We are an event-rental company that builds its own show equipment. Trade fairs and malls ask us for an attraction that runs all day without performers: a life-size show humanoid on a turning podium, in a truss pavilion with lights, laser, low fog, sound and a touchscreen kiosk where visitors choose an act. The figure speaks, gestures, bows and makes faces at a stand microphone.

It works indoors, eight hours a day, at up to 35 °C. Visitors stand on the hall floor around the deck. If power fails, neither trunk nor arms may drop freely. Crews must be able to clean or change the face without setting its expressions again.

Our workshop builds stages. It can pay for one dedicated mould or die, and has nobody to sculpt or hand-fit bodywork.

| Need | Target or limit |
|---|---|
| Volume | 20 a year |
| Build cost | €70,000 |
| Hall space | 3.5 x 3.5 m, 4.5 m high |
| Total mass | 738 kg |
| Longest rigid piece, for our trucks | 4.0 m |
| Mains inlet | 400 V, 32 A, five-pole |
| Power | 7 kW in all; figure and podium 700 W |
| Deck load | 750 kg/m² |
| Podium load | 90 kg |
| Podium turning | endless, one turn in 20 s |
| Figure's height | 1.65 to 2.1 m |
| Channels in our show software | 51: head 19, neck 3, waist 3, each arm 13 |
| Forward bow | 35° |
| Prop in each hand | 0.5 kg |
| Hands at full reach | 0.25 m or more inside the deck's edge |
| Laser beam above the deck | 3 m, the usual show rule |
| Touchscreen above hall floor | 0.75 to 1.5 m |
| Stop button to drives without power | 2 s |

The designer's answer:

**How big the stage must be**

The arm measures 745 mm from shoulder to fingertip, and the shoulder lies 417 mm from the waist's centre. With the 15 mm from there to the podium's axis, no pose reaches beyond 1,177 mm. A deck 3 m square leaves 323 mm to its edge.

Height follows from the laser. Deck and podium are each 250 mm high, so a raised hand reaches at most 2.78 m above the hall floor. The beam must pass 3.25 m. I put the roof's underside at 3.5 m and a 500 mm LED fascia above that line, 4.0 m in all. The fascia stands 80 mm proud, so the plan is 3.16 m square.

**Deck and truss against the scales**

The equipment hung directly on the front beam weighs about 64 kg: LED panel and tiles 36, two lights 10.6, two speakers 17. A single 40 x 2 mm aluminium tube over its 2.43 m would sag about 39 mm. Four such tubes in a 245 mm square truss sag about 0.2 mm.

The truss has about 100 m of chord at 0.65 kg/m and 250 m of 12 mm brace at 0.31 kg/m, or 142 kg. The same sections in steel would weigh about 410 kg, so the mass limit settles on 6061. Chords are sawn, braces are rod bent to a zigzag, and end plates are laser-cut. Columns and beams are welded separately and joined through welded roof corners with M10 screws; a fifth beam is bolted across between two of the others. The longest, a column with its cable gland, is 3.3 m.

The deck is 18 mm plywood on aluminium box tube with sixteen levelling feet. At 750 kg/m² a bearer carries 7.0 N/mm over 1 m between legs: 870 N m on 12.4 cm³ at its rivet-nut hole, or 70 MPa. Slats between the fog slots are 124 mm wide and span 500 mm, at about 4 MPa.

**Turning a figure that needs cables**

A motor in the podium's centre would be simplest, but the slip ring needs that place. The servo therefore stands aside, and its 28-tooth pinion drives a 210-tooth wheel on a crossed roller bearing. It gives 0.9 x 7.5 x 10.5 = 71 N m. The 25 kg table and 90 kg at 0.3 m make about 10 kg m², and reaching 18°/s in half a second takes 6 N m. The servo is oversized, but it is the arms' type, so nine axes share one spare.

**The bow sets the waist**

The legs never move. They are two 40 x 30 x 4 mm steel posts between welded flanges and a pelvis plate, hidden by shells.

Above the waist I estimate 14 kg, which gives about 35 N m in a 40° bow with hanging arms. Two loaded arms held level bring it to about 58 N m. The planetary servo gives 17 N m alone, so direct drive fails. A 28-tooth pinion on a sector of a 98-tooth wheel gives 0.95 x 3.5 x 17 = 57 N m rated and 113 peak. The power-off brake holds 25 x 3.5 = 87 N m.

Pitch and roll cross in one sawn aluminium yoke between two forks. Below them a strain wave servo turns the waist, because its output bearing takes 240 N m of tilt. It is the only strain wave unit; planetary servos on the other large joints serve the cost aim.

The neck repeats the gimbal at about half size. It gives 7.8 N m in nod and tilt. A 2 kg head lying level, which is more than any bow asks, needs about 2 x 9.81 x 0.15 = 3 N m.

**Arms that carry their own motors**

A level arm needs about 7 N m for itself, by estimate, and 0.5 x 9.81 x 0.65 = 3.2 N m for the prop. That makes 10.2 N m against the servo's 10.5 rated.

Brackets are laser-cut and bent from 4.76 mm plate, cheaper than milled blocks at 20 sets a year. At the elbow's 34 N m peak the 34 mm wide leg twists at 34,000 / (0.30 x 34 x 4.76²) = 147 MPa. S235 yields in shear at about 136, S355 at about 205, so they are S355.

**Six motors for one hand**

A micro servo's smallest section is 12 x 23 mm, and a finger is 18 x 16 mm. Motors in the fingers are out. Five servos in the forearm wind one tendon each, and a sixth in the palm swings the thumb. Crossed cords make each finger's joints bend together, and a compression spring straightens it. The tendons cross the wrist in steel housings, so wrist motion does not pull the fingers.

**A face that comes off**

Eighteen micro servos on two plates move eyes, lids, brows, cheeks and lips; a larger one moves the jaw. Wires bonded straight into the skin would have to be reset at every cleaning. Instead they push ten anchors that slide on pins in the eye frame, and the 2 mm silicone skin buttons over them. The skin peels off with every wire still set.

This skin gets the one mould. About thirty body shells would each need another, so they are printed in PA12 with walls of 2 to 3 mm, then painted. Printing also gives both sides from one drawn shape, with no hand fitting. A stretch-knit gaiter closes the moving belly.

**Power, leads and heat**

Drives and logic have separate 24 V supplies, so the computer stays awake after a stop. Control holds the drives to 21 A. With supplies of 90% efficiency that makes (21 + 5) x 24 / 0.9 = 693 W. In the arms, bus cables run through the hollow servos, except at the elbow. Each column keeps its own wiring, with a coupler at either end.

The kiosk is folded steel. A shelf separates electronics above from fog machine and fluid below. Its fan is rated 170 m³/h free; I count on 80, which carries off 230 W at about 9 K.

**Laser above, people below**

The 2 W laser is class 4. A fixed mask lets no ray fall below the mirror, 3.06 m above the deck. The beam runs out behind the stage, so each site must provide a matt wall there and no gallery in its path.

**Building and servicing it**

Floor cables and fog trays go in with the deck. Podium, legs, waist, chest and neck follow, then shells, head and arms. Kiosk, columns, roof and hung equipment come last. Two hatches in the podium reach supplies and breakers, and the forearm shells come off with the hand in place.

**Check against the brief**

- Volume: not shown. The tooling suits it, with one mould and otherwise only jigs and a forming pad for the gaiter, but the workshop's hours for 20 a year have to be added up.
- Cost: not costed; parts and hours must be priced against the €70,000 before release. Shared planetary servos, bent brackets and printed shells serve it.
- Hall space: met, 3.16 x 3.16 x 4.0 m.
- Mass: missed, about 812 kg by estimate. The fascia alone is 144 kg. Its side and rear LED panels must give way to plain covers, at the price of pictures on the front only: 812 - 3 x 36 = 704 kg, which leaves 34 kg for covers and other additions. That is under 5% of an estimate, so the first stage must be weighed.
- Longest piece: met, 3.3 m.
- Inlet: met, 400 V, 32 A, five-pole. The distribution box behind it is listed for 380 V and must be ordered for 400 V.
- Total power: missed on nameplates, 7.4 kW plus the laser. With the front LED panel alone it is 7.4 - 3 x 0.9 = 4.7 kW plus the laser.
- Figure and podium power: to be tested. The sum is 693 W, but it rests on the control's limit and on 90% efficiency. Below 89.2%, that limit must come down.
- Deck load: met, 70 MPa in the bearers against the 115 at which 6061-T6 yields beside welds.
- Podium load: to be tested, above all at the rim, where the 6.35 mm table overhangs its spacer by 314 mm. Stress and sag there have to be worked out first.
- Podium turning: met, 18°/s without end.
- Height: met, 1.87 m.
- Channels: met, 51.
- Bow: met, 40°, with the microphone stand removed or the waist turned aside. Missed with it in front, where the face meets it at about 24°. The pole must lean outward until the microphone clears a 35° bow; how far, with the neck nodding too, has to be worked out.
- Props: to be tested. The shoulder has 3% in hand, and the wrist needs about its rated 0.8 N m. Arm and hand must be weighed: above 7.3 N m for the arm itself, the shoulder needs the waist's 64:1 gearing.
- Hands inside the edge: met, 0.32 m. A visitor can still lean in that far, and a child can step onto the deck. A taut net on the deck's edge, open only at the touchscreen and carried on above it, must keep both out before release, and the stop button must move from the kiosk's side to its front to stay within reach. On the 9 m between columns and kiosk, 4 mm polycarbonate 1 m high would weigh 9 x 4.8 = 43 kg, hence a net; its height, its give and its share of the 34 kg have to be worked out.
- Laser: met, 3.06 m with deck and case level. The margin is only 60 mm, so each set-up must check the beam's height at the wall.
- Touchscreen: met, 0.84 to 1.30 m.
- Stop: relay set to 1 s; to be tested.
- Power failure: waist pitch and roll are braked, with 87 N m against 58. Arms have only shorted windings and sink slowly; to be tested.
- Face change: met by layout, as the ten anchors keep their wires when the skin comes off.
- Hall heat and eight-hour running: to be tested. The kiosk's air reaches about 44 °C, which its units' ratings must allow.

Other trade-offs: a full bow with loaded level arms lies slightly above the waist's continuous rating, so long holds need the brake. Neck nod and tilt must be limited together to a 30° cone. Waist and neck cheeks are reamed with their bases, so they are replaced as sets. The small finger springs work near their fatigue limit: their life in daily shows has to be worked out, and a better spring or a replacement interval settled, before release.

**Open points, not yet in the model that follows**

- Deck net, and stop button on the kiosk's front: hold up release.
- Plain covers for three LED panels: hold up release, as mass and power depend on them.
- Leaning microphone pole: holds up release, as the figure must bow at its microphone.
- Distribution box for 400 V: holds up release, as the listed one is for 380 V.
- Finger springs: hold up release until their life is worked out and a better spring or a replacement interval is settled.

design.py (build123d, millimetres) builds the pieces and their assembly, and ends with product, the parts list, where each made piece names the folder of its shop programs. Part 1 of 6:

FILE: design.py
"""A show humanoid with 51 servos on a turning podium, in a truss pavilion with lights, sound and a touchscreen kiosk."""

import functools
import math
from bisect import bisect
from collections import defaultdict, namedtuple
from contextlib import contextmanager
from itertools import accumulate, pairwise

from build123d import *


X, Y, Z = Vector(1, 0, 0), Vector(0, 1, 0), Vector(0, 0, 1)
CUT, KEEP = Mode.SUBTRACT, Mode.INTERSECT
STANDING = (Align.CENTER, Align.CENTER, Align.MIN)
BOTH = (-1, 1)
PITCH = {2: 0.4, 2.5: 0.45, 3: 0.5, 4: 0.7, 5: 0.8, 6: 1, 8: 1.25, 10: 1.5, 12: 1.75}  # ISO metric coarse threads
FINE_PITCH = 1.5  # of cable glands and tank connectors
CLEAR = {2: 2.4, 2.5: 2.9, 3: 3.4, 4: 4.5, 5: 5.5, 6: 6.6, 8: 9, 10: 11}  # ISO 273 medium clearance holes
GA18, GA16, GA14, GA13, GA11, P3_16, P1_4, P3_8, P1_2, P3_4 = 1.21, 1.52, 1.9, 2.28, 3.04, 4.76, 6.35, 9.53, 12.7, 19.05  # stock sheet and plate
STEEL, SHAFT_STEEL, ALU, SHEET_ALU = "mild steel S235", "steel C45", "aluminium 6061-T6", "aluminium 5052-H32"
BRACKET_STEEL = "structural steel S355"
SLIP_FIT, LEAD_IN = 0.04, 0.4  # off a shaft that slips in, and the chamfer of its bore
PRESS = {6: 0.025, 12: 0.04}  # on a shaft of this size that is pressed into aluminium, with retaining compound
BEARING_PRESS = 0.01  # off the seat of an outer ring, as M7
GLUE_GAP = 0.05  # round a pin that is bonded into a printed piece
BACKLASH = 0.08  # off each gear tooth
WELD_GAP = 0.1
PILOT = {2.2: 1.7, 2.9: 2.3, 4.2: 3}  # for thread-forming screws
PALE, BLACK, BRIGHT, DARK_ALU = "#c4c6c8 paint", "#141517 paint", "aluminium", "black anodised aluminium"


# ---------------------------------------------------------------- features, used inside a BuildPart

def sin(degrees):
    return math.sin(math.radians(degrees))


def cos(degrees):
    return math.cos(math.radians(degrees))


def on(origin, z_dir=Z, x_dir=None):
    """The place whose z points along z_dir."""
    return Location(Plane(origin=Vector(origin), z_dir=Vector(z_dir), **({} if x_dir is None else {"x_dir": Vector(x_dir)})))


def grid(a, b=None, z=0):
    """The four corners of a rectangle about the z axis."""
    return [Vector(i * a, j * (a if b is None else b), z) for i in BOTH for j in BOTH]


def circle(radius, count, z=0, start=0):
    return [Vector(radius * cos(start + 360 * k / count), radius * sin(start + 360 * k / count), z) for k in range(count)]


def moved(points, by):
    return [Vector(p) + Vector(by) for p in points]


def block(x0, x1, y0, y1, z0, z1, mode=Mode.ADD):
    with Locations(((x0 + x1) / 2, (y0 + y1) / 2, (z0 + z1) / 2)):
        Box(abs(x1 - x0), abs(y1 - y0), abs(z1 - z0), mode=mode)


def bosses(points, way, d, length, mode=Mode.ADD):
    with Locations(*[on(p, way) for p in points]):
        Cylinder(d / 2, length, align=STANDING, mode=mode)


def holes(points, way, d, depth):
    bosses(points, way, d, depth, CUT)


def channel(points, d, radius):
    """A round passage through points, with its corners rounded."""
    with BuildLine(mode=Mode.PRIVATE) as path:
        FilletPolyline(*points, radius=radius)
    sweep(Plane(points[0], z_dir=points[1] - points[0]) * Face(Wire.make_circle(d / 2)), path.wire(), mode=CUT)


def tapped(points, way, d, depth):
    """Blind threads, drilled three pitches deeper."""
    holes(points, way, d, depth)
    holes(points, way, round(d - PITCH[d] + 0.01, 1), depth + 3 * PITCH[d])


def countersunk(points, way, d, depth):
    """Holes for ISO 10642 screws."""
    holes(points, way, CLEAR[d], depth)
    with Locations(*[on(p, way) for p in points]):
        Cone(1.12 * d, d / 2, 0.62 * d, align=STANDING, mode=CUT)


def fit_hole(point, way, d, depth):
    """A reamed or bored hole with its lead-in."""
    holes([point], way, d, depth)
    with Locations(on(point, way)):
        Cone(d / 2 + LEAD_IN, d / 2, LEAD_IN, align=STANDING, mode=CUT)


def outline(corners):
    """A face through corners (u, v), or (u, v, radius) where they are rounded."""
    with BuildSketch() as sketch:
        turn = sum(a[0] * b[1] - b[0] * a[1] for a, b in pairwise([*corners, corners[0]]))
        Polygon(*[c[:2] for c in corners[::1 if turn > 0 else -1]], align=None)
        for c in corners:
            if len(c) > 2 and c[2]:
                fillet(sketch.vertices().sort_by_distance((c[0], c[1], 0))[0], c[2])
    return sketch.sketch


def rounded(u0, u1, v0, v1, r):
    return [(u0, v0, r), (u1, v0, r), (u1, v1, r), (u0, v1, r)]


def prism(axis, shape, start, end, mode=Mode.ADD):
    """Extrudes a face or its corners along "x" (drawn in y, z), "y" (in x, z) or "z" (in x, y)."""
    plane, way = {"x": (Plane.YZ.offset(start), X), "y": (Plane.XZ.offset(-start), Y), "z": (Plane.XY.offset(start), Z)}[axis]
    extrude(plane * (outline(shape) if isinstance(shape, list) else shape), amount=end - start, dir=way, mode=mode)


def turned(corners, mode=Mode.ADD):
    """Revolves corners (radius, z) about z."""
    revolve(Plane.XZ * outline(corners), Axis.Z, mode=mode)


def folded(line, t, r):
    """The section of a bent sheet: its outside runs through the corners of line, the metal lies to their left, and r is the inside radius."""
    points = [Vector(p) for p in line]
    lefts = [Z.cross((b - a).normalized()) for a, b in pairwise(points)]
    outside, inside = [], []
    for p, before, after in zip(points, [lefts[0], *lefts], [*lefts, lefts[-1]]):
        q, bend = p + (before + after) * (t / (1 + before.dot(after))), before.cross(after).Z
        radii = (0, 0) if abs(bend) < 1e-9 else (r + t, r) if bend > 0 else (r, r + t)
        outside.append((p.X, p.Y, radii[0]))
        inside.append((q.X, q.Y, radii[1]))
    return outside + inside[::-1]


def gear(module, teeth, phase=0.0, backlash=BACKLASH):
    """The face of a 20 degree involute spur gear; its first tooth is centred on the angle phase."""
    pitch = module * teeth / 2
    base, tip, root = pitch * cos(20), pitch + module, pitch - 1.25 * module
    involute = lambda r: math.degrees(math.tan(a := math.acos(min(base / r, 1))) - a)
    half = lambda r: 90 / teeth - math.degrees(backlash / pitch / 2) + involute(pitch) - involute(r)
    edges = []
    for k in range(teeth):
        at = lambda r, side, k=k: (r * cos(a := phase + 360 * k / teeth + side * half(r)), r * sin(a))
        edges += [Edge.make_three_point_arc(at(root, -1), at(pitch, -1), at(tip, -1)), Edge.make_line(at(tip, -1), at(tip, 1)),
                  Edge.make_three_point_arc(at(tip, 1), at(pitch, 1), at(root, 1)), Edge.make_line(at(root, 1), at(root, -1, k + 1))]
    return Face(Wire(edges))


# ---------------------------------------------------------------- sculpted bodies, lofted through rows (z, x0, x1, y0, y1, fullness)

def even(rows, step):
    """Rows at even steps, on curves that pass through the given ones and never overshoot them."""
    steps = [math.hypot(b[0] - a[0], max(abs(v - u) for u, v in zip(a[1:5], b[1:5]))) for a, b in pairwise(rows)]
    rates = [[(v - u) / h for u, v in zip(a, b)] for (a, b), h in zip(pairwise(rows), steps)]
    slopes = [rates[0], *([2 * p * q / (p + q) if p * q > 0 else 0 for p, q in zip(a, b)] for a, b in pairwise(rates)), rates[-1]]
    out, count = [], max(round(sum(steps) / step), 6)
    for i in range(count + 1):
        s, k = i * sum(steps) / count, 0
        while k < len(steps) - 1 and s > steps[k]:
            s, k = s - steps[k], k + 1
        t, h = s / steps[k], steps[k]
        out.append([(1 + 2 * t) * (1 - t) ** 2 * a + t * (1 - t) ** 2 * h * p + t * t * (3 - 2 * t) * b + t * t * (t - 1) * h * q
                    for a, b, p, q in zip(rows[k], rows[k + 1], slopes[k], slopes[k + 1])])
    return out


def inset(rows, wall, closed):
    """The rows one wall further in. They run past the ends, but for those that closed names ("top", "bottom")."""
    out = []
    for k, row in enumerate(rows):
        a, b = rows[max(k - 1, 0)], rows[min(k + 1, len(rows) - 1)]
        slopes = [(b[i] - a[i]) / (b[0] - a[0]) * (1 if i % 2 else -1) for i in range(1, 5)]
        mean = sum(slopes) / 4
        drop = wall * mean / math.hypot(1, mean)
        if k == 0:
            drop = -wall if "bottom" in closed else 1
        if k == len(rows) - 1:
            drop = wall if "top" in closed else -1
        sides = [row[i] + (wall * math.hypot(1, s) - s * drop) * (1 if i % 2 else -1) for i, s in enumerate(slopes, 1)]
        out.append([row[0] - drop, *sides, row[5]])
    return out


def section(row, count, relief, crowd):
    """The closed outline of one row, through count points that crowd toward the front; relief(x, z) lifts the front."""
    z, x0, x1, y0, y1, n = row
    power = lambda v: math.copysign(abs(v) ** (2 / n), v)
    fine = [Vector((x0 + x1) / 2 - (x1 - x0) / 2 * power(sin(t / 2)), (y0 + y1) / 2 + (y1 - y0) / 2 * power(cos(t / 2)), z) for t in range(721)]
    front = lambda p: max((y0 + y1 - 2 * p.Y) / (y1 - y0), 0)
    run = [0, *accumulate((b - a).length * (1 + crowd * front(a) ** 4) for a, b in pairwise(fine))]
    spots = [(bisect(run, s := run[-1] * (k + 0.5) / count) - 1, s) for k in range(count)]
    points = [fine[i] + (fine[i + 1] - fine[i]) * ((s - run[i]) / (run[i + 1] - run[i])) for i, s in spots]
    if relief:
        points = [p - Y * (relief(p.X, z) * min(2 * front(p), 1) ** 2) for p in points]
    return Wire([Edge.make_spline(points, periodic=True, parameters=list(range(count + 1)))])


def skin(rows, wall=0.0, closed=(), step=30, count=20, relief=None, crowd=0):
    """A smooth solid along z; with wall, the room inside it."""
    rows = even(rows, step)
    return Solid.make_loft([section(row, count, relief, crowd) for row in (inset(rows, wall, closed) if wall else rows)])


def about_z(rows):
    """Rows (z, half width, y0, y1, fullness) of a body that is the same left and right."""
    return [(z, -half, half, y0, y1, n) for z, half, y0, y1, n in rows]


def bump(x, z, x0, z0, wide, high):
    """A soft hill of height 1 at x0, z0, and its mirror image."""
    return sum(math.exp(-((x - s * x0) / wide) ** 2 - ((z - z0) / high) ** 2) for s in (BOTH if x0 else (1,)))


# ---------------------------------------------------------------- the lists that the product is made from

PIECES, SHAPES, LINKS, PLACES, BODIES = {}, {}, {}, defaultdict(list), defaultdict(list)
JOINS, JOINTS, STOPS, LOOPS, COUPLES, DRIVES, SPRINGS, SLINGS, CABLES, TOOLS, ORDER = ([] for _ in range(11))
OPEN_STEPS = [ORDER]


def piece(name, **entry):
    def enter(make):
        PIECES[name], SHAPES[name] = entry, functools.cache(make)
        return SHAPES[name]
    return enter


def made(name, material, finish, **more):
    return piece(name, folder=name.lower().replace(" ", "_"), material=material, finish=finish, **more)


def bought(name, sold_as, material, finish, grams, **more):
    return piece(name, bought=sold_as, material=material, finish=finish, grams=grams, **more)


def threads(points, way, d, depth, male=False):
    return [{"male": male, "d": d, "pitch": PITCH.get(d, FINE_PITCH), "from": Vector(p), "to": Vector(p) + way * depth} for p in points]


class Link(namedtuple("Link", "name place")):
    """A body that moves as one, and the frame in which its pieces are placed."""

    def at(self, place):
        return Link(self.name, self.place * place)

    def point(self, p):
        return (self.place * Pos(Vector(p))).position

    def way(self, v):
        return (self.point(v) - self.place.position).normalized()


def step(names, link, way, travel, then=(), **how):
    """then: further straight moves, counted outward."""
    moves = {"path": [link.way(v) * v.length for v in (way * travel, *then)]} if then else {"from": link.way(way), "travel": travel} if travel else {}
    OPEN_STEPS[-1].append({"put": names, **moves, **how})


def place(name, link, *places):
    names = []
    for spot in places or [Pos()]:
        PLACES[name].append(link.place * spot)
        names.append(f"{name}-{len(PLACES[name])}")
    BODIES[link.name] += names
    return names


def put(name, link, *places, way=Z, travel=60, **how):
    """Places copies on a link, as the next step of the assembly; they come from way."""
    names = place(name, link, *places)
    step(names, link, way, travel, **how)
    return names if len(places) > 1 else names[0]


@contextmanager
def group(name, link, way=Z, travel=100, **how):
    """What is put inside is built on the bench first."""
    OPEN_STEPS.append([])
    yield
    steps = OPEN_STEPS.pop()
    OPEN_STEPS[-1].append({"group": name, "steps": steps})
    step([f"@{name}"], link, way, travel, **how)


def join(how, first, *others):
    JOINS.extend([first, other, how] for other in others)


def hinge(name, parent, at, axis, limits=None, angle=0, **more):
    """A new link that turns on parent about axis through at, its origin. It stands at angle, from which its range is counted."""
    JOINTS.append({"name": name, "type": "hinge", "on": parent.name, "moves": name, "at": parent.point(at), "axis": parent.way(axis),
                   **({"range": [v - angle for v in limits]} if limits else {}), **more})
    LINKS[name] = Link(name, parent.place * Location(Vector(at), axis, angle))
    return LINKS[name]


def slide(name, parent, at, axis, limits, **more):
    """A new link that slides on parent along axis, with its origin at at."""
    JOINTS.append({"name": name, "type": "slide", "on": parent.name, "moves": name, "at": parent.point(at), "axis": parent.way(axis), "range": list(limits), **more})
    LINKS[name] = Link(name, parent.place * Pos(at))
    return LINKS[name]


def cable(d, *runs, finish="black rubber", bend=None):
    """runs: (link, corner, corner, ...), one after the other. The corners are rounded to the radius bend or to four diameters, where there is room."""
    corners = [(link.name, link.point(p)) for link, *spots in runs for p in spots]
    legs = [b - a for (_, a), (_, b) in pairwise(corners)]
    wanted = [0, *((bend or 4 * d) * math.tan(math.radians(a.get_angle(b)) / 2) for a, b in pairwise(legs)), 0]
    room = [min(0.98 * leg.length / max(a + b, 1e-6), 1) for leg, (a, b) in zip(legs, pairwise(wanted))]
    cuts = [want * min(room[max(k - 1, 0):k + 1]) for k, want in enumerate(wanted)]
    through = []
    for k, leg in enumerate(legs):
        way = leg.normalized()
        if k == 0 or cuts[k] > 0.01:
            through.append([corners[k][0], corners[k][1] + way * cuts[k], way])
        through.append([corners[k + 1][0], corners[k + 1][1] - way * cuts[k + 1], way])
    CABLES.append({"d": d, "finish": finish, "through": through})


def cores(d, *runs, colours=("black", "red", "yellow")):
    """A lead of single cores, side by side."""
    for k, colour in enumerate(colours):
        aside = Pos((X + Y + Z) * 0.72 * d * (k - (len(colours) - 1) / 2))
        cable(d, *[(link.at(aside), *spots) for link, *spots in runs], finish=f"{colour} plastic")


def copies(name):
    return [spot * SHAPES[name]() for spot in PLACES[name]]


# ---------------------------------------------------------------- standard parts
# Every machine screw of robot, podium and hooks is set with medium-strength thread lock.

CAP_HEAD = {2: 3.8, 2.5: 4.5, 3: 5.5, 4: 7, 5: 8.5, 6: 10, 8: 13, 10: 16}
KEY = {2: 1.5, 2.5: 2, 3: 2.5, 4: 3, 5: 4, 6: 5, 8: 6, 10: 8}
SCREW_KINDS = {"Cap": "ISO4762 M", "Button": "ISO7380 M", "Countersunk": "ISO10642 M", "Tapping": "TAPPING "}


def make_screw(kind, d, length):
    r = d / 2
    head = {"Cap": lambda: [(r, 0), (CAP_HEAD[d] / 2, 0), (CAP_HEAD[d] / 2, d), (0, d)],
            "Button": lambda: [(r, 0), (0.94 * d, 0), (0.9 * d, 0.2 * d), (0.4 * d, 0.55 * d), (0, 0.55 * d)],
            "Countersunk": lambda: [(r, -0.62 * d), (1.12 * d, 0), (0, 0)],
            "Tapping": lambda: [(r, 0), (0.95 * d, 0), (0.95 * d, 0.48 * d), (0.62 * d, 0.83 * d), (0, 0.83 * d)]}[kind]()
    tip = [(0.1 * d, -length), (r, 0.8 * d - length)] if kind == "Tapping" else [(r, -length)]
    with BuildPart() as screw:
        turned([(0, -length), *tip, *head])
        with BuildSketch(Plane.XY.offset(head[-1][1])):
            if kind == "Tapping":
                Rectangle(d, 0.2 * d)
                Rectangle(0.2 * d, d)
            else:
                RegularPolygon((KEY[d] if kind == "Cap" else 0.62 * d) / 2, 6, major_radius=False)
        extrude(amount=-0.35 * d, mode=CUT)
    return screw.part


def screws(kind, d, length, link, points, way, travel=None, **how):
    """Drives screws whose heads bear at points and look toward way."""
    name = f"{kind} screw {'' if kind == 'Tapping' else 'M'}{d}x{length}"
    if name not in PIECES:
        piece(name, bought=f"{SCREW_KINDS[kind]}{d}x{length}", finish="blackened steel")(functools.partial(make_screw, kind, d, length))
    return put(name, link, *[on(p, way) for p in points], way=way, travel=travel or length + 2, **how)


NUTS = {"ISO7040 M10": (10, 16, 8.4, 3), "ISO4035 M12": (12, 18, 6, 0), "ISO4035 M12x1": (12, 18, 6, 0)}  # thread, flats, height, nylon ring


def make_nut(d, flats, height, ring):
    with BuildPart() as nut:
        with BuildSketch():
            RegularPolygon(flats / 2, 6, major_radius=False)
        extrude(amount=height)
        if ring:
            bosses([Z * height], Z, flats - 1, ring)
        holes([(0, 0, 0)], Z, d, height + ring)
    return nut.part


def nuts(size, link, points, way, travel, **how):
    """Runs on lock nuts that bear at points and look toward way."""
    name = f"Lock nut {size.split()[1]}"
    if name not in PIECES:
        piece(name, bought=size, finish="zinc steel")(functools.partial(make_nut, *NUTS[size]))
    return put(name, link, *[on(p, way) for p in points], way=way, travel=travel, **how)


RIVET_HOLE, RIVET_L, RIVET_THREAD = {5: 7, 6: 9, 8: 11}, {5: 11.9, 6: 13.9, 8: 16.5}, {5: 5.5, 6: 6.5, 8: 8}


def make_rivet_nut(d):
    r, end = RIVET_HOLE[d] / 2, -RIVET_L[d]
    with BuildPart() as nut:  # without the collar that setting folds behind the wall
        turned([(d / 2, end), (r, end), (r, -LEAD_IN), (r + LEAD_IN, 0), (r - 0.8, 0), (r - 0.8, end + RIVET_THREAD[d]), (d / 2, end + RIVET_THREAD[d])])
    return nut.part


def rivet_holes(points, way, d, wall):
    for p in points:
        fit_hole(p, way, RIVET_HOLE[d], wall)


def rivet_nuts(d, tube, link, points, way):
    """Sets them flush in a tube's wall, which faces way."""
    name = f"Rivet nut M{d}"
    if name not in PIECES:
        bought(name, f"blind rivet nut M{d}, countersunk head, sheet 1.5-4, steel", "steel", "zinc steel", d - 3,
               threads=threads([-Z * RIVET_L[d]], Z, d, RIVET_THREAD[d]))(functools.partial(make_rivet_nut, d))
    names = place(name, link, *[on(p, way) for p in points])
    step(names, link, way, RIVET_L[d] + 2)
    join("crimp", tube, *names)


CLINCH_HOLE, CLINCH_BODY, CLINCH_H = {4: 5.4, 5: 6.4}, {4: 7.9, 5: 8.7}, 2


def make_clinch_nut(d):
    with BuildPart() as nut:
        turned([(d / 2, -0.9), (CLINCH_HOLE[d] / 2, -0.9), (CLINCH_HOLE[d] / 2, 0), (CLINCH_BODY[d] / 2, 0), (CLINCH_BODY[d] / 2, CLINCH_H), (d / 2, CLINCH_H)])
    return nut.part


def clinch_nuts(d, sheet, link, points, way):
    name = f"Clinch nut M{d}"
    if name not in PIECES:
        piece(name, bought=f"CLINCH M{d}", finish="zinc steel")(functools.partial(make_clinch_nut, d))
    names = place(name, link, *[on(p, way) for p in points])
    step(names, link, way, 4)
    join("press", sheet, *names)


def dowel(d, length):
    with BuildPart() as pin:
        Cylinder(d / 2, length, align=STANDING)
        chamfer(pin.edges().filter_by(GeomType.CIRCLE), d / 10)
    return pin.part


def dowels(d, length, holder, link, points, way):
    """Drives hardened pins into holder; their inner ends lie at points, and they come from way."""
    name = f"Dowel {d}x{length}"
    if name not in PIECES:
        bought(name, f"hardened dowel pin {d} m6 x {length}, steel, ISO 8734", "steel", "steel", round(0.0061 * d * d * length, 1))(functools.partial(dowel, d, length))
    names = place(name, link, *[on(p, way) for p in points])
    step(names, link, way, length + 2)
    join("press", holder, *names)


def bearing_ring(inside, outside, width):
    with BuildPart() as ring:
        turned([(inside / 2, 0), (outside / 2, 0), (outside / 2, width), (inside / 2, width)])
    return ring.part


LUG_T, LUG_WIRE = 1, Vector(21.8, 0, 3.8)


@bought("Earth washer", "serrated lock washer DIN 6798 A for M5", "spring steel", "zinc steel", 0.3)
def make_earth_washer():
    return bearing_ring(5.3, 10, LUG_T)  # flat


@bought("Earth lug", "insulated ring cable lug DIN 46237 for M5, 4 to 6 mm2", "copper", "tin", 1.6)
def make_earth_lug():
    with BuildPart() as lug:
        Cylinder(9.5 / 2, LUG_T, align=STANDING)
        block(0, 10, -2.5, 2.5, 0, LUG_T)
        bosses([LUG_WIRE - Z * LUG_T], -X, 6.7, 13.5)
        holes([(0, 0, 0)], Z, 5.3, LUG_T)
    return lug.part


EARTHS = {}


def earth_point(name, link, length):
    """A screw of its own for an earth wire, on bare metal at the link's origin; the wire leaves toward +x."""
    put("Earth washer", link, travel=5)
    put("Earth lug", link, Pos(0, 0, LUG_T), travel=8)
    screws("Button", 5, length, link, [Z * 2 * LUG_T], Z)
    EARTHS[name] = (link, LUG_WIRE + X * 22, LUG_WIRE)


BUSH_WALL, BUSH_L, END_WINDOW, LARGE_DUCT, SMALL_DUCT, LEAD_DUCT = 1.5, 6, 150, 50, 20, 8


def cable_bush(hole):
    """Its flange lies on z = 0, and its sleeve is a little larger than the hole."""
    r = hole / 2
    with BuildPart() as bush:
        turned([(r - BUSH_WALL, -BUSH_L), (r - 0.5, -BUSH_L), (r + 0.1, 1 - BUSH_L), (r + 0.1, 0), (r + 1.5, 0), (r + 1.5, 1.5), (r - BUSH_WALL, 1.5, 1)])
    return bush.part


@bought("Window bush", "edge protector ring for a 150 mm hole", "rubber EPDM", "black rubber", 8)
def make_window_bush():
    return cable_bush(END_WINDOW)


@bought("Large bush", "cable bush for a 50 mm hole", "rubber EPDM", "black rubber", 3)
def make_large_bush():
    return cable_bush(LARGE_DUCT)


@bought("Small bush", "cable bush for a 20 mm hole", "rubber EPDM", "black rubber", 1)
def make_small_bush():
    return cable_bush(SMALL_DUCT)


@bought("Lead bush", "cable bush for an 8 mm hole", "rubber EPDM", "black rubber", 0.3)
def make_lead_bush():
    return cable_bush(LEAD_DUCT)


def bushes(size, plate, link, points, way):
    for p in points:
        join("press", plate, put(f"{size} bush", link, on(p, way), way=way, travel=10))


# ---------------------------------------------------------------- servos, bought, with the sizes of their class

# Round actuators with an absolute encoder, a driver, an output bearing and a hollow shaft.
# The origin is the output's face; out and back are half the pitch of the four screws there. A pilot centres the output, and a spigot the back.
Actuator = namedtuple("Actuator", "name sold_as d length flange pilot spigot bore screw out back rated peak")
LARGE = Actuator("Large servo", "planetary servo actuator 55 x 56, 24 V, 36:1, 10.5 N m rated, 34 N m peak, 80 rpm, short-circuit brake at power-off, CAN, absolute encoder",
                 55, 56, 36, 14, 14, 10, 4, 9, 15, 10.5, 34)
SMALL = Actuator("Small servo", "planetary servo actuator 40 x 42, 24 V, 36:1, 3.3 N m rated, 10 N m peak, 80 rpm, short-circuit brake at power-off, CAN, absolute encoder",
                 40, 42, 26, 9.5, 11, 7, 3, 6, 11, 3.3, 10)
BRAKED = LARGE._replace(name="Braked servo", rated=17, sold_as="planetary servo actuator 55 x 78, 24 V, 64:1, 17 N m rated, 34 N m peak, 45 rpm, power-off brake 25 N m, CAN, absolute encoder")
TURNING = Actuator("Turning servo", "strain wave servo actuator 80 x 56, 24 V, 100:1, 24 N m rated, 54 N m peak, 30 rpm, crossed roller output bearing 240 N m, CAN, absolute encoder",
                   80, 56, 52, 14, 14, 10, 6, 14, 22, 24, 54)
BRAKE_D, BRAKE_L = 31, 22  # on the back of the braked one, which it centres
FLANGE_DEPTH, SERVO_THREAD, PILOT_HEIGHT, PILOT_PLAY = 10, 8, 2, 0.3


def actuator_case(a):
    r, seat, spigot, end = a.d / 2, a.flange / 2 + 0.1, (a.spigot - SLIP_FIT) / 2, -a.length - PILOT_HEIGHT
    with BuildPart() as case:
        turned([(a.bore / 2, end), (spigot - 0.4, end), (spigot, end + 0.4), (spigot, -a.length), (r - 1, -a.length), (r, 1 - a.length), (r, -a.length / 2 - 1), (r - 0.6, -a.length / 2), (r, 1 - a.length / 2),
                (r, -3), (r - 1, -2), (seat, -2), (seat, -FLANGE_DEPTH - 0.1), (a.bore / 2, -FLANGE_DEPTH - 0.1)])
        holes(grid(a.back, z=-a.length), Z, a.screw, SERVO_THREAD)
        for s in BOTH:  # keyed sockets for power and CAN, in and out
            prism("x", [(-3, -a.length / 2 - 7), (3, -a.length / 2 - 7), (3, 5 - a.length / 2), (1, 7 - a.length / 2), (-3, 7 - a.length / 2)], s * (r - 4), s * r, CUT)
    return case.part


def actuator_output(a):
    spigot = (a.pilot - SLIP_FIT) / 2
    with BuildPart() as output:
        turned([(a.bore / 2, -FLANGE_DEPTH), (a.flange / 2, -FLANGE_DEPTH), (a.flange / 2, 0), (spigot, 0), (spigot, PILOT_HEIGHT - 0.4),
                (spigot - 0.4, PILOT_HEIGHT), (a.bore / 2, PILOT_HEIGHT)])
        holes(grid(a.out), -Z, a.screw, SERVO_THREAD)
    return output.part


@bought("Large servo case", LARGE.sold_as, "aluminium and steel", DARK_ALU, 315, threads=threads(grid(LARGE.back, z=-LARGE.length), Z, LARGE.screw, SERVO_THREAD))
def make_large_servo_case():
    return actuator_case(LARGE)


@bought("Large servo output", LARGE.sold_as, "steel", "steel", 45, threads=threads(grid(LARGE.out), -Z, LARGE.screw, SERVO_THREAD))
def make_large_servo_output():
    return actuator_output(LARGE)


@bought("Small servo case", SMALL.sold_as, "aluminium and steel", DARK_ALU, 160, threads=threads(grid(SMALL.back, z=-SMALL.length), Z, SMALL.screw, SERVO_THREAD))
def make_small_servo_case():
    return actuator_case(SMALL)


@bought("Small servo output", SMALL.sold_as, "steel", "steel", 25, threads=threads(grid(SMALL.out), -Z, SMALL.screw, SERVO_THREAD))
def make_small_servo_output():
    return actuator_output(SMALL)


@bought("Braked servo case", BRAKED.sold_as, "aluminium and steel", DARK_ALU, 420, threads=threads(grid(BRAKED.back, z=-BRAKED.length), Z, BRAKED.screw, SERVO_THREAD))
def make_braked_servo_case():
    with BuildPart() as case:
        add(actuator_case(BRAKED))
        bosses([-Z * BRAKED.length], -Z, BRAKE_D - SLIP_FIT, BRAKE_L)
        chamfer(case.edges().group_by(Axis.Z)[0], 1)
    return case.part


@bought("Braked servo output", BRAKED.sold_as, "steel", "steel", 45, threads=threads(grid(BRAKED.out), -Z, BRAKED.screw, SERVO_THREAD))
def make_braked_servo_output():
    return actuator_output(BRAKED)


@bought("Turning servo case", TURNING.sold_as, "aluminium and steel", DARK_ALU, 780, threads=threads(grid(TURNING.back, z=-TURNING.length), Z, TURNING.screw, SERVO_THREAD))
def make_turning_servo_case():
    return actuator_case(TURNING)


@bought("Turning servo output", TURNING.sold_as, "steel", "steel", 150, threads=threads(grid(TURNING.out), -Z, TURNING.screw, SERVO_THREAD))
def make_turning_servo_output():
    return actuator_output(TURNING)


# The 40 x 20 x 37 bus servo of wrists and jaw: its axis is z, with a horn on each side, and its tail points to +x.
BUS_SERVO = "bus servo 40 x 20 x 37, 7.4 V, 2.4 N m stall, horn and idler"
BUS_R, BUS_TAIL, BUS_HALF, BUS_HORN, BUS_HORN_D = 10, 30, 14.5, 18.5, 18
BUS_MOUNTS, BUS_HORN_HOLES = [(16, -6), (26, 6), (16, 6), (26, -6)], [(0, -6), (0, 6)]


@bought("Bus servo case", BUS_SERVO, "aluminium", "black plastic", 54,
        threads=[t for s in BOTH for t in threads([(x, y, s * BUS_HALF) for x, y in BUS_MOUNTS], -Z * s, 2.5, 6)])
def make_bus_servo_case():
    with BuildPart() as case:
        prism("z", [(-BUS_R, -BUS_R, BUS_R - 0.5), (BUS_TAIL, -BUS_R, 1), (BUS_TAIL, BUS_R, 1), (-BUS_R, BUS_R, BUS_R - 0.5)], -BUS_HALF, BUS_HALF)
        Cylinder(3.05, 2 * BUS_HALF, mode=CUT)
        for s in BOTH:
            holes([(x, y, s * BUS_HALF) for x, y in BUS_MOUNTS], -Z * s, 2.5, 6)
    return case.part


@bought("Bus servo output", BUS_SERVO, "aluminium", BRIGHT, 8,
        threads=[t for s in BOTH for t in threads([(x, y, s * BUS_HORN) for x, y in BUS_HORN_HOLES], -Z * s, 2.5, 3.9)])
def make_bus_servo_output():
    with BuildPart() as output:
        Cylinder(3, 2 * BUS_HORN)
        for s in BOTH:
            bosses([Z * s * BUS_HORN], -Z * s, BUS_HORN_D, 3.9)
            holes([(x, y, s * BUS_HORN) for x, y in BUS_HORN_HOLES], -Z * s, 2.5, 3.9)
    return output.part


# The micro servo of face and fingers: its ears lie on z = 0 and its case reaches toward -x.
MICRO_SERVO = "micro bus servo 23 x 12 x 30, 7.4 V, 0.37 N m stall, multi-turn, metal gears"
MICRO_L, MICRO_W, MICRO_MID, MICRO_EARS, MICRO_EAR = 22.8, 12.2, -5.3, 32.3, 2.5
MICRO_DOWN, MICRO_UP, MICRO_COLLAR, MICRO_TOP, SPLINE = 15.9, 6.8, 10.8, 13.8, 4.8
MICRO_HOLES = [MICRO_MID + s * 13.9 for s in BOTH]
HORN_LOW, HORN_TOP = MICRO_COLLAR + 0.5, MICRO_TOP + 1.5


def spline(play, start=0):
    """The corners of the output's 21 teeth."""
    tips, roots = (circle(SPLINE / 2 + play - depth, 42, start=start) for depth in (0, 0.3))
    return [(p.X, p.Y) for pair in zip(tips[::2], roots[1::2]) for p in pair]


@bought("Micro servo case", MICRO_SERVO, "aluminium", "black plastic", 19)
def make_micro_servo_case():
    with BuildPart() as case:
        block(MICRO_MID - MICRO_L / 2, MICRO_MID + MICRO_L / 2, -MICRO_W / 2, MICRO_W / 2, -MICRO_DOWN, MICRO_UP)
        block(MICRO_MID - MICRO_EARS / 2, MICRO_MID + MICRO_EARS / 2, -MICRO_W / 2, MICRO_W / 2, 0, MICRO_EAR)
        bosses([Z * MICRO_UP], Z, 11.6, MICRO_COLLAR - MICRO_UP)
        holes([Z * MICRO_COLLAR], -Z, SPLINE + 0.1, 6)
        holes([X * x for x in MICRO_HOLES], Z, 2.2, MICRO_EAR)
    return case.part


@bought("Micro servo output", MICRO_SERVO, "steel", "steel", 1, threads=threads([Z * MICRO_TOP], -Z, 2, 5))
def make_micro_servo_output():
    with BuildPart() as output:
        bosses([Z * MICRO_COLLAR], -Z, SPLINE, 5.9)
        prism("z", spline(0), MICRO_COLLAR, MICRO_TOP)
        holes([Z * MICRO_TOP], -Z, 2, 5)
    return output.part


def servo(name, fixed, moving, spot, way=-Z, travel=60):
    """Puts a servo in at spot, which both links share; way is in the servo's own frame."""
    pair = place(f"{name} case", fixed, spot) + place(f"{name} output", moving, spot)
    step(pair, fixed.at(spot), way, travel)
    return pair


def drive(joint, pair, rated, peak, speed, brake=False):
    DRIVES.append({"joint": joint.name, "by": pair, "rated": round(rated, 2), "peak": round(peak, 2), "speed": speed, "brake": brake})


# ================================================================ the deck

STAGE = Link("stage", Pos())
HALF, DECK, TOP = 1500, 250, 4000
PLY, PANEL_PITCH, PANEL, PANEL_SCREW = 18, 999, 998.5, 472
RAIL_W, RAIL_H, RAIL_WALL = 80, 40, 3
RAIL_R = 0.5  # the corners of an extruded tube; those of a steel one are two walls
SKIRT, SKIRT_R, SKIRT_RETURN, SKIRT_LOW = GA16, 12.5, 40, 3
INSIDE = HALF - SKIRT
JOIST_TOP = DECK - PLY
BEARER_TOP = JOIST_TOP - RAIL_H
JOISTS = [s * y for y in (INSIDE - RAIL_W / 2, PANEL_PITCH, PANEL_PITCH / 2) for s in BOTH] + [0]
BEARERS = [s * x for x in (INSIDE - RAIL_H / 2, 420) for s in BOTH]
JOIST_L, BEARER_L, LEGS = 2972, 2960, (-1360, -500, 500, 1360)
PANEL_XS = [k * PANEL_PITCH + s * PANEL_SCREW for k in (-1, 0, 1) for s in BOTH]
SKIRT_SCREWS = (-1250, -650, 0, 650, 1250)
FOOT_H, FOOT_STUD, FOOT_ADJUST = 28, 50, 10
LEG_L = BEARER_TOP - RAIL_W - FOOT_H - FOOT_ADJUST
LED_W, LED_T, DECK_LED = 24, 3, 188
FOG_SLOTS, FOG_SLOT_L, FOG_SLOT_W = (620, 760, 900), 860, 16
COLUMN, COLUMN_BOLT = 1357.5, 48
PODIUM_BOLT = 250
KIOSK_FRONT, KIOSK_BACK, KIOSK_HALF = -1410, -1175, 400
KIOSK_BOLTS = moved(grid(375, 85), (0, (KIOSK_FRONT + KIOSK_BACK) / 2, 0))
KIOSK_DUCTS = POWER_DUCT, DATA_DUCT, FOG_DUCT = Vector(200, 70, 0), Vector(-320, 70, 0), Vector(-200, 165, 0)  # counted from the kiosk's front
PODIUM_DUCT = Vector(0, -300, 0)
# Noggins tie the three joists at the front, and those at the back, into a frame. They carry the slotted panels, and the columns are bolted to them.
VENT_BAY, COLUMN_BAY = (JOISTS[5] + JOISTS[3]) / 2, (JOISTS[3] + JOISTS[1]) / 2
VENT_NOGGIN_L, COLUMN_NOGGIN_L = (round(b - a - RAIL_W - 2 * WELD_GAP, 1) for a, b in ((JOISTS[5], JOISTS[3]), (JOISTS[3], JOISTS[1])))
COLUMN_NUTS = [(COLUMN + s * COLUMN_BOLT - COLUMN_BAY, 0, RAIL_H / 2) for s in BOTH]
# The fog is blown through a manifold and eight hoses into closed trays under the slots
TRAY_L, TRAY_W, TRAY_H, TRAY_FLANGE, TRAY_R, HOSE_D, HOSE_Z, WOOD_PILOT = 410, 326, 36, 18, 1.5, LARGE_DUCT - 2 * BUSH_WALL, 55, 14
TRAYS = [Vector(s * PANEL_PITCH / 4, PANEL_PITCH - FOG_SLOTS[1], 0) for s in BOTH]
TRAY_SCREWS = grid(150, (TRAY_W + TRAY_FLANGE) / 2 + 1)
MANIFOLD_AT, MANIFOLD_D, MANIFOLD_EAR, MANIFOLD_SCREWS = Vector(0, -1200, 0), 180, 3, grid(275, 50)
FOG_OUTLETS, FOG_SPIGOT, SPIGOT_D, SPIGOT_BORE, SPIGOT_BEAD = (60, 115, 170, 225), 30, 44, 40, 0.5
ELBOW_DROP, ELBOW_R, ELBOW_ROOT, ELBOW_THREAD = JOIST_TOP - TRAY_H - HOSE_Z, 35, 40, 10  # under each tray; its spigot begins ELBOW_ROOT from its axis
CUFF_D, CUFF_L, HOSE_CLIP_AT, HOSE_CLIP_W = 50, 45, 9, 9
TEE_BARREL, LEAD_HOLE, CHORD_DUCT = 10.5, 6, 30  # the roof's plugs pass CHORD_DUCT
CHORD_D, CHORD_WALL, CHORD = 40, 2, 102.5  # CHORD: from a truss's axis to each chord's, both ways


def box_tube(length, w, h, wall, r=RAIL_R):
    """A rectangular tube along x, centred."""
    prism("x", rounded(-w / 2, w / 2, -h / 2, h / 2, r), -length / 2, length / 2)
    prism("x", rounded(wall - w / 2, w / 2 - wall, wall - h / 2, h / 2 - wall, max(r - wall, 0)), -length / 2, length / 2, CUT)


BEARER_NUTS = [(x, 0, RAIL_W / 2) for x in JOISTS]
JOIST_NUTS, EDGE_NUTS = ([(x, y, RAIL_H / 2) for x in PANEL_XS for y in ys] for ys in ([s * (PANEL_PITCH / 2 - PANEL_SCREW) for s in BOTH], [JOISTS[1] - PANEL_XS[-1]]))


def skirt_nuts(width):
    return [(x, -width / 2, 0) for x in SKIRT_SCREWS]


@made("Deck bearer", ALU, BRIGHT)
def make_deck_bearer():
    with BuildPart() as bearer:
        box_tube(BEARER_L, RAIL_H, RAIL_W, RAIL_WALL)
        rivet_holes(BEARER_NUTS, -Z, 6, RAIL_WALL)
        rivet_holes(skirt_nuts(RAIL_H), Y, 5, RAIL_WALL)
    return bearer.part


def joist(panel_nuts):
    box_tube(JOIST_L, RAIL_W, RAIL_H, RAIL_WALL)
    holes([(x, 0, -RAIL_H / 2) for x in BEARERS], Z, CLEAR[6], RAIL_WALL)
    holes([(x, 0, RAIL_H / 2) for x in BEARERS], -Z, 11, RAIL_WALL)  # the key's way in
    rivet_holes(panel_nuts, -Z, 6, RAIL_WALL)


@made("Deck joist", ALU, BRIGHT)
def make_deck_joist():
    with BuildPart() as rail:
        joist(JOIST_NUTS)
    return rail.part


@made("Edge joist", ALU, BRIGHT)
def make_edge_joist():
    with BuildPart() as rail:
        joist(EDGE_NUTS)
        rivet_holes(skirt_nuts(RAIL_W), Y, 5, RAIL_WALL)
    return rail.part


@made("Vent noggin", ALU, BRIGHT)
def make_vent_noggin():
    with BuildPart() as rail:
        box_tube(VENT_NOGGIN_L, RAIL_W, RAIL_H, RAIL_WALL)
        holes([(0, 0, -RAIL_H / 2)], Z, 6, RAIL_WALL)  # vents it while it is welded
    return rail.part


@made("Column noggin", ALU, BRIGHT)
def make_column_noggin():
    with BuildPart() as rail:
        box_tube(COLUMN_NOGGIN_L, RAIL_W, RAIL_H, RAIL_WALL)
        rivet_holes(COLUMN_NUTS, -Z, 8, RAIL_WALL)
    return rail.part


@made("Deck leg", ALU, BRIGHT)
def make_deck_leg():
    with BuildPart() as leg:
        turned([(0, 0), (14, 0), (15, 1), (15, LEG_L - 1), (14, LEG_L), (0, LEG_L)])
        tapped([(0, 0, 0)], Z, 12, FOOT_STUD - 5)
    return leg.part


@bought("Levelling foot", "all-steel swivel levelling foot M12 x 50, base 38, 1000 kg", "steel", "zinc steel", 150, threads=threads([(0, 0, 0)], Z, 12, FOOT_STUD, True))
def make_levelling_foot():
    with BuildPart() as foot:
        turned([(0, -FOOT_H), (19, -FOOT_H), (19, 4 - FOOT_H), (11, -10), (6, -10), (6, FOOT_STUD), (0, FOOT_STUD)])
        with BuildSketch():
            RegularPolygon(8.5, 6, major_radius=False)
        extrude(amount=-7)
    return foot.part


@bought("Tee nut", "tee nut M8 x 15", "steel", "zinc steel", 9, threads=threads([(0, 0, -1.5)], Z, 8, 16.5))
def make_tee_nut():
    with BuildPart() as nut:
        turned([(4, -1.5), (11, -1.5), (11, 0), (TEE_BARREL / 2, 0), (TEE_BARREL / 2, 15), (4, 15)])  # without its prongs
    return nut.part


def deck_panel(corner=0, slots=()):
    h = PANEL / 2
    prism("z", [(-h, -h), (h, -h), (h, h, corner), (-h, h)], 0, PLY)
    countersunk(grid(PANEL_SCREW, z=PLY), -Z, 6, PLY)
    for y in slots:
        prism("z", Pos(0, PANEL_PITCH - y) * slot(FOG_SLOT_L, FOG_SLOT_W), 0, PLY, CUT)
    for p in TRAYS if slots else ():
        holes(moved(TRAY_SCREWS, p), Z, PILOT[4.2], WOOD_PILOT)


def slot(length, width):
    with BuildSketch() as sketch:
        SlotOverall(length, width)
    return sketch.sketch


@made("Corner panel", "plywood", "#2b2b2d paint")
def make_corner_panel():
    with BuildPart() as panel:
        deck_panel(corner=SKIRT_R + 1)
        middle = Vector(1, 1, 0) * (COLUMN - PANEL_PITCH)
        holes(moved(grid(COLUMN_BOLT), middle), Z, CLEAR[8], PLY)
        holes([middle - Vector(CHORD, CHORD, 0)], Z, CHORD_DUCT, PLY)  # the roof's cables rise inside a chord
        holes([middle], Z, TEE_BARREL, PLY)  # for the earth wire
    return panel.part


@made("Vent panel", "plywood", "#2b2b2d paint")
def make_vent_panel():
    with BuildPart() as panel:
        deck_panel(slots=FOG_SLOTS)
    return panel.part


@made("Kiosk panel", "plywood", "#2b2b2d paint")
def make_kiosk_panel():
    with BuildPart() as panel:
        deck_panel(slots=FOG_SLOTS[:2])
        holes(moved(KIOSK_BOLTS, Y * PANEL_PITCH), Z, TEE_BARREL, PLY)
        holes(moved(KIOSK_DUCTS, Y * (KIOSK_FRONT + PANEL_PITCH)), Z, LARGE_DUCT, PLY)
        holes(moved(MANIFOLD_SCREWS, MANIFOLD_AT + Y * PANEL_PITCH), Z, PILOT[4.2], WOOD_PILOT)
    return panel.part


@made("Centre panel", "plywood", "#2b2b2d paint")
def make_centre_panel():
    with BuildPart() as panel:
        deck_panel()
        holes(grid(PODIUM_BOLT), Z, TEE_BARREL, PLY)
        holes([PODIUM_DUCT], Z, LARGE_DUCT, PLY)
    return panel.part

@made("Fog tray", SHEET_ALU, BLACK)
def make_fog_tray():
    """Its flanges lie against a panel's underside, at z = 0. Corners and rim are sealed with mastic, so that what condenses stays in it and dries."""
    w, end, bend = TRAY_W / 2, TRAY_L / 2, TRAY_R + GA18
    with BuildPart() as tray:
        prism("x", folded([(-w - TRAY_FLANGE, -GA18), (-w, -GA18), (-w, -TRAY_H), (w, -TRAY_H), (w, -GA18), (w + TRAY_FLANGE, -GA18)], GA18, TRAY_R), bend + 1 - end, end - bend - 1)
        prism("y", folded([(-end, 0), (-end, -TRAY_H), (end, -TRAY_H), (end, 0)], GA18, TRAY_R), bend + 1 - w, w - bend - 1)
        holes([-Z * TRAY_H], Z, LARGE_DUCT + 0.5, GA18)
        holes(TRAY_SCREWS, -Z, CLEAR[4], GA18)
    return tray.part


@functools.cache
def hose_spigot():
    """Along z from its root, with a bead behind which the clip holds the hose."""
    r, bore, end = SPIGOT_D / 2, SPIGOT_BORE / 2, FOG_SPIGOT
    with BuildPart() as spigot:
        turned([(bore, 0), (r, 0), (r, end - 6), (r + SPIGOT_BEAD, end - 5), (r - 0.5, end), (bore, end)])
    return spigot.part


FOG_ELBOW = "tank connector M50 x 1.5 with gasket, nut, long elbow and beaded spigot for 44 mm bore"


@bought("Fog elbow", FOG_ELBOW, "PP", "grey plastic", 70, threads=threads([(0, 0, 0)], Z, LARGE_DUCT, ELBOW_THREAD, True))
def make_fog_elbow():
    bore, r, root = SPIGOT_BORE / 2, LARGE_DUCT / 2, Vector(ELBOW_ROOT, 0, -ELBOW_DROP)
    with BuildPart() as elbow:
        with BuildLine():
            FilletPolyline((0, 0, 0), (0, 0, -ELBOW_DROP), root, radius=ELBOW_R)
        with BuildSketch():
            Circle(SPIGOT_D / 2)
            Circle(bore, mode=CUT)
        sweep()
        turned([(bore, -4), (r + 7, -4), (r + 7, 0), (r, 0), (r, ELBOW_THREAD), (bore, ELBOW_THREAD)])
        add(hose_spigot().moved(on(root, X)))
    return elbow.part


@bought("Fog elbow nut", FOG_ELBOW, "PP", "grey plastic", 8, threads=threads([(0, 0, 0)], Z, LARGE_DUCT, 6))
def make_fog_elbow_nut():
    return make_nut(LARGE_DUCT, 60, 6, 0)


@bought("Hose cuff", "screw-on end cuff for 47 mm spiral hose, bore 44", "rubber EPDM", "grey rubber", 20)
def make_hose_cuff():
    bore = SPIGOT_D / 2 - 0.1
    with BuildPart() as cuff:
        turned([(bore, 0), (CUFF_D / 2, 0), (CUFF_D / 2, CUFF_L), (HOSE_D / 2, CUFF_L), (HOSE_D / 2, FOG_SPIGOT), (bore, FOG_SPIGOT)])
    return cuff.part


@bought("Hose clip", "worm-drive hose clip DIN 3017, 40 to 60 x 9", "stainless steel 304", "steel", 20)
def make_hose_clip():
    r = CUFF_D / 2
    with BuildPart() as clip:  # its band is closed
        Cylinder(r + 0.7, HOSE_CLIP_W, align=STANDING)
        bosses([(r + 4, -10, HOSE_CLIP_W / 2)], Y, HOSE_CLIP_W - 1, 22)
        holes([(0, 0, 0)], Z, CUFF_D - 0.1, HOSE_CLIP_W)
    return clip.part


def fog_outlet(x):
    """The root of a spigot on the manifold, with z along it and x up."""
    return on((x, MANIFOLD_D / 2, HOSE_Z - JOIST_TOP), Y, Z)


@bought("Fog manifold", "duct distribution box 520 x 180 x 210, one inlet and eight beaded spigots for 44 mm bore, with dampers and condensate sump", "PP", "grey plastic", 1900)
def make_fog_manifold():
    half, low, outlets = FOG_OUTLETS[-1] + 35, 22 - JOIST_TOP, [fog_outlet(s * x) for x in FOG_OUTLETS for s in BOTH]
    with BuildPart() as box:
        prism("z", rounded(-half, half, -MANIFOLD_D / 2, MANIFOLD_D / 2, 8), low, 0)
        prism("z", rounded(-half - 28, half + 28, -65, 65, 6), -MANIFOLD_EAR, 0)
        for outlet in outlets:
            add(hose_spigot().moved(outlet))
        prism("z", rounded(3 - half, half - 3, 3 - MANIFOLD_D / 2, MANIFOLD_D / 2 - 3, 5), low + 3, -MANIFOLD_EAR, CUT)
        holes([outlet.position for outlet in outlets], -Y, SPIGOT_BORE, 3)
        holes([FOG_DUCT + Y * KIOSK_FRONT - MANIFOLD_AT], -Z, HOSE_D, MANIFOLD_EAR)
        holes(MANIFOLD_SCREWS, -Z, CLEAR[4], MANIFOLD_EAR)
    return box.part


@made("Front skirt", SHEET_ALU, BLACK)
def make_front_skirt():
    with BuildPart() as skirt:
        prism("z", folded([(-HALF, SKIRT_RETURN), (-HALF, 0), (HALF, 0), (HALF, SKIRT_RETURN)], SKIRT, SKIRT_R), SKIRT_LOW, DECK)
        holes([(x, 0, JOIST_TOP - RAIL_H / 2) for x in SKIRT_SCREWS], Y, CLEAR[5], SKIRT)
        holes([(POWER_DUCT.X, 0, DECK_LED - 6)], Y, LEAD_HOLE, SKIRT)
    return skirt.part


@made("Side skirt", SHEET_ALU, BLACK)
def make_side_skirt():
    with BuildPart() as skirt:
        block(SKIRT_RETURN + 0.5 - HALF, HALF - SKIRT_RETURN - 0.5, 0, SKIRT, SKIRT_LOW, DECK)
        holes([(x, 0, BEARER_TOP - RAIL_W / 2) for x in SKIRT_SCREWS], Y, CLEAR[5], SKIRT)
    return skirt.part


LED_GLOW = "#8fe3ff plastic"


@bought("Deck light strip", "self-adhesive LED strip 24 V, 10 W/m, 24 x 3, 12 m", "silicone", LED_GLOW, 1100)
def make_deck_light_strip():
    with BuildPart() as strip:
        prism("z", rounded(-HALF - LED_T, HALF + LED_T, -HALF - LED_T, HALF + LED_T, SKIRT_R + SKIRT + LED_T), -LED_W / 2, LED_W / 2)
        prism("z", rounded(-HALF, HALF, -HALF, HALF, SKIRT_R + SKIRT), -LED_W / 2, LED_W / 2, CUT)
    return strip.part


@bought("Vent light strip", "self-adhesive LED strip 24 V, 10 W/m, 14 x 3, 0.84 m", "silicone", "#b9b4ff plastic", 50)
def make_vent_light_strip():
    with BuildPart() as strip:
        block(FOG_SLOT_W / 2 - FOG_SLOT_L / 2, FOG_SLOT_L / 2 - FOG_SLOT_W / 2, FOG_SLOT_W / 2 - LED_T, FOG_SLOT_W / 2, PLY - 14, PLY)
    return strip.part


def tee_nuts(panel, link, points):
    join("press", panel, *put("Tee nut", link, *[Pos(p) for p in points], way=-Z, travel=20))


def hose_ways():
    """Each hose's corners, from its outlet's root to the middle of its tray."""
    near, far = TRAYS[1].X, FOG_SLOTS[1]
    ways = ([100, (near, 450), (near, far)], [-150, (450, near), (far, near)], [-560, (400, -near), (far, -near)], [-1030, (near, -far)])  # how far each runs straight, then its corners
    return [[Vector(s * u, v, HOSE_Z) for u, v in ((x, MANIFOLD_AT.Y + MANIFOLD_D / 2), (x, straight), *corners)] for x, (straight, *corners) in zip(FOG_OUTLETS, ways) for s in BOTH]


def clip_hose(fitting, root):
    cuff = put("Hose cuff", root, Pos(0, 0, 0.5), travel=CUFF_L)
    join("press", fitting, cuff)
    join("clamp", put("Hose clip", root, Pos(0, 0, HOSE_CLIP_AT), travel=CUFF_L), cuff)


def fog_trays(panel):
    for p in TRAYS:
        tray = panel.at(Pos(p))
        *_, corner, end = min(hose_ways(), key=lambda way: (way[-1] - tray.place.position).length)
        outlet = STAGE.at(on(end + Z * ELBOW_DROP, Z, corner - end))  # the elbow looks along its hose
        with group(f"fog tray {len(PLACES['Fog tray']) + 1}", tray, -Z):
            put("Fog tray", tray)
            elbow = put("Fog elbow", outlet, way=-Z, travel=20)
            put("Fog elbow nut", outlet, Pos(0, 0, GA18), travel=TRAY_H)
            clip_hose(elbow, outlet.at(on((ELBOW_ROOT, 0, -ELBOW_DROP), X, -Y)))
        screws("Tapping", 4.2, 13, tray, moved(TRAY_SCREWS, -Z * GA18), -Z)


def build_deck():
    for k, x in enumerate(BEARERS):
        bearer = STAGE.at(Pos(x, 0, BEARER_TOP - RAIL_W / 2) * Rot(0, 0, math.copysign(90, x)))
        with group(f"bearer {k + 1}", STAGE):
            rail = put("Deck bearer", bearer)
            join("weld", rail, *put("Deck leg", bearer, *[Pos(y, 0, -RAIL_W / 2 - LEG_L) for y in LEGS], way=-Z))  # TIG fillets
            nuts("ISO4035 M12", bearer, [(y, 0, -RAIL_W / 2 - LEG_L) for y in LEGS], -Z, 10)
            put("Levelling foot", bearer, *[Pos(y, 0, -RAIL_W / 2 - LEG_L - FOOT_ADJUST) for y in LEGS], way=-Z)
            rivet_nuts(6, rail, bearer, BEARER_NUTS, Z)
            if k < 2:
                rivet_nuts(5, rail, bearer, skirt_nuts(RAIL_H), -Y)
            if k == 3:
                rivet_nuts(5, rail, bearer, skirt_nuts(RAIL_H)[:1], -Y)
                earth_point("deck", bearer.at(on(skirt_nuts(RAIL_H)[0], -Y, -Z)), 16)
    for x, y in COLUMN_SIGNS:  # the floor's cables are laid now, and end under the columns
        put(COUPLERS[y], STAGE, on((x * (COLUMN - CHORD - COUPLER_AWAY), y * (COLUMN - CHORD), COUPLER_D / 2), -X * x), travel=40)
    level = JOIST_TOP - RAIL_H / 2
    put("Deck joist", STAGE, Pos(0, 0, level))
    for k in range(2):
        frame = STAGE.at(Rot(0, 0, 180 * k) * Pos(0, 0, level))
        across = lambda x, y: frame.at(Pos(x, -y) * Rot(0, 0, -90))
        with group(f"joist frame {k + 1}", STAGE):
            outer, middle, inner = (frame.at(Pos(0, y)) for y in JOISTS[:6:2])
            rails = [put(name, seat) for name, seat in (("Edge joist", outer), ("Deck joist", middle), ("Deck joist", inner))]
            for x in (-PANEL_PITCH / 2, 0, PANEL_PITCH / 2):
                join("weld", put("Vent noggin", across(x, VENT_BAY)), *rails[1:])  # TIG fillets at the sides and below
            for x in (s * COLUMN + t * COLUMN_BOLT for s in BOTH for t in BOTH):
                noggin = put("Column noggin", across(x, COLUMN_BAY))
                join("weld", noggin, *rails[:2])
                rivet_nuts(8, noggin, across(x, COLUMN_BAY), COLUMN_NUTS, Z)
            rivet_nuts(5, rails[0], outer, skirt_nuts(RAIL_W), -Y)
            rivet_nuts(6, rails[0], outer, EDGE_NUTS, Z)
            rivet_nuts(6, rails[2], inner, JOIST_NUTS, Z)
    screws("Cap", 6, 20, STAGE, [(x, y, BEARER_TOP + RAIL_WALL) for x in BEARERS for y in JOISTS], Z)
    floor = STAGE.at(Pos(0, 0, JOIST_TOP))
    with group("centre panel", STAGE):
        tee_nuts(put("Centre panel", floor), floor, grid(PODIUM_BOLT))
    with group("kiosk panel", STAGE, travel=300):
        tee_nuts(put("Kiosk panel", floor, Pos(0, -PANEL_PITCH)), floor, KIOSK_BOLTS)
        fog_trays(floor.at(Pos(0, -PANEL_PITCH)))
        with group("fog manifold", floor, -Z, 250):
            manifold = put("Fog manifold", floor, Pos(MANIFOLD_AT))
            for x in (s * x for x in FOG_OUTLETS for s in BOTH):
                clip_hose(manifold, floor.at(Pos(MANIFOLD_AT) * fog_outlet(x)))
        screws("Tapping", 4.2, 16, floor, moved(MANIFOLD_SCREWS, MANIFOLD_AT - Z * MANIFOLD_EAR), -Z)
    for k in range(4):
        side = floor.at(Rot(0, 0, 90 * k))
        put("Corner panel", side, Pos(PANEL_PITCH, PANEL_PITCH))
        if k:
            with group(f"vent panel {k}", STAGE, travel=300):
                panel = put("Vent panel", side, Pos(0, -PANEL_PITCH))
                fog_trays(side.at(Pos(0, -PANEL_PITCH)))
        if k % 2:
            join("glue", panel, *put("Vent light strip", side, *[Pos(0, -y) for y in FOG_SLOTS]))
    screws("Countersunk", 6, 35, STAGE, [(x, y, DECK) for x in PANEL_XS for y in PANEL_XS], Z)
    skirts = []
    for k, (name, z) in enumerate([("Front skirt", level), ("Side skirt", BEARER_TOP - RAIL_W / 2)] * 2):
        side = STAGE.at(Rot(0, 0, 90 * k) * Pos(0, -HALF))
        skirts.append(put(name, side, way=-Y))
        screws("Button", 5, 16, side, [(x, 0, z) for x in SKIRT_SCREWS], -Y)
    join("glue", put("Deck light strip", STAGE, Pos(0, 0, DECK_LED), travel=0, in_place="wound"), *skirts)


# ================================================================ truss, fascia and what hangs under the roof

TRUSS = CHORD + CHORD_D / 2
BRACE_D, BRACE_R, BRACE_END = 12, 24, 33
BRACE_OFFSET = (BRACE_D + WELD_GAP) / 2
BRACE_SWING = CHORD - math.sqrt(((CHORD_D + BRACE_D) / 2 + WELD_GAP) ** 2 - BRACE_OFFSET ** 2)
COLUMN_XS, COLUMN_PITCH, FIRST_X = 13, 247, 371
BEAM_XS, BEAM_PITCH = 10, 240
FASCIA, FASCIA_T = 500, 80
ROOF = TOP - FASCIA
END_PLATE, END_BOLT, BASE_PLATE = P3_8, 68, P3_8
COLUMN_L = ROOF - DECK - BASE_PLATE
BEAM_HALF = COLUMN - TRUSS - END_PLATE
BEAM_L = 2 * (BEAM_HALF - END_PLATE)
BEAM_Z = ROOF + TRUSS
SEAT_T, SEAT_HALF = P1_2, 91.5
CORNER_POST_L, COLUMN_EARTH = 2 * TRUSS - 4 * END_PLATE, Vector(0, -80, BASE_PLATE)
HOOK_T, HOOK_FOOT, HOOK_EAR, HOOK_BOLT, HOOK_JAW, HOOK_CLAMP, HOOK_PAIR = P3_4, 40, 10, 45, 37, 60, 35
HOOK_PLAY, HOOK_LEAD_IN = 1.5, 4  # the jaw is wider than the chord by more than tube (0.3) and cut (0.2, and 0.6 of taper) stray; the screw takes it up
HOOK_SEAT = (CHORD_D + HOOK_PLAY) / 2
SADDLE_T, SADDLE_L, SADDLE_ARC = GA13, 30, 50  # under each hook's screw, which is tightened to 5 N m
PANEL_HOOKS, LEDGE, LEDGE_SCREWS = (-1080, -120, 1080), 15, (40, 250, 460)
LIGHTS, LIGHT_BASE, LIGHT_TILT = (-840, 840), 75, 215
SPEAKER_X, SPEAKER_HOOKS, SPEAKER_TILT, SPEAKER_L, SPEAKER_W, SPEAKER_D = 1112, 1080, 12.5, 680, 135, 160
LASER_Y, LASER_HOOKS, LASER_DROP, LASER_TILT = -745, -840, 202, 44
LASER_MIRROR, MASK_AHEAD, MASK_W, MASK_H, MASK_T = Vector(0, 35, 35 - LASER_DROP), 70, 44, 4, 2  # where the beam starts, and the slot that lets it out
# A column's cable stays in it: it hangs in a gland at the head, and has a coupler on the floor and one in a clip in the roof's corner
RISER, GLAND_H, COUPLER_D, COUPLER_L, COUPLER_GRIP, COUPLER_AWAY, COUPLER_Z = Vector(-CHORD, -CHORD, 0), 26, 26, 80, 14, 80, ROOF + 40
COLUMN_SIGNS, COUPLERS = ((1, 1), (-1, 1), (-1, -1), (1, -1)), {1: "Mains coupler", -1: "Signal coupler"}  # mains rises at the back, sound and video at the front
ROOF_LEAD, ROOF_TIES, TIE_W, TIE_T = 7, (-600, -360, 360, 600), 7.6, 1.2
TIED = (CHORD_D + ROOF_LEAD) / 2  # from a chord's axis to the lead that is tied along it


def chord(length):
    with BuildPart() as tube:
        with BuildSketch():
            Circle(CHORD_D / 2)
            Circle(CHORD_D / 2 - CHORD_WALL, mode=CUT)
        extrude(amount=length)
    return tube.part


def brace_line(crosses, pitch):
    """Corners (x, z) of a zigzag: slopes of 45 degrees, the first centred on the origin, with a flat along the chord between them."""
    corners = [(s * (-1) ** k * BRACE_SWING, k * pitch + s * BRACE_SWING) for k in range(crosses) for s in BOTH]
    return [(corners[0][0], corners[0][1] - BRACE_END), *corners, (corners[-1][0], corners[-1][1] + BRACE_END)]
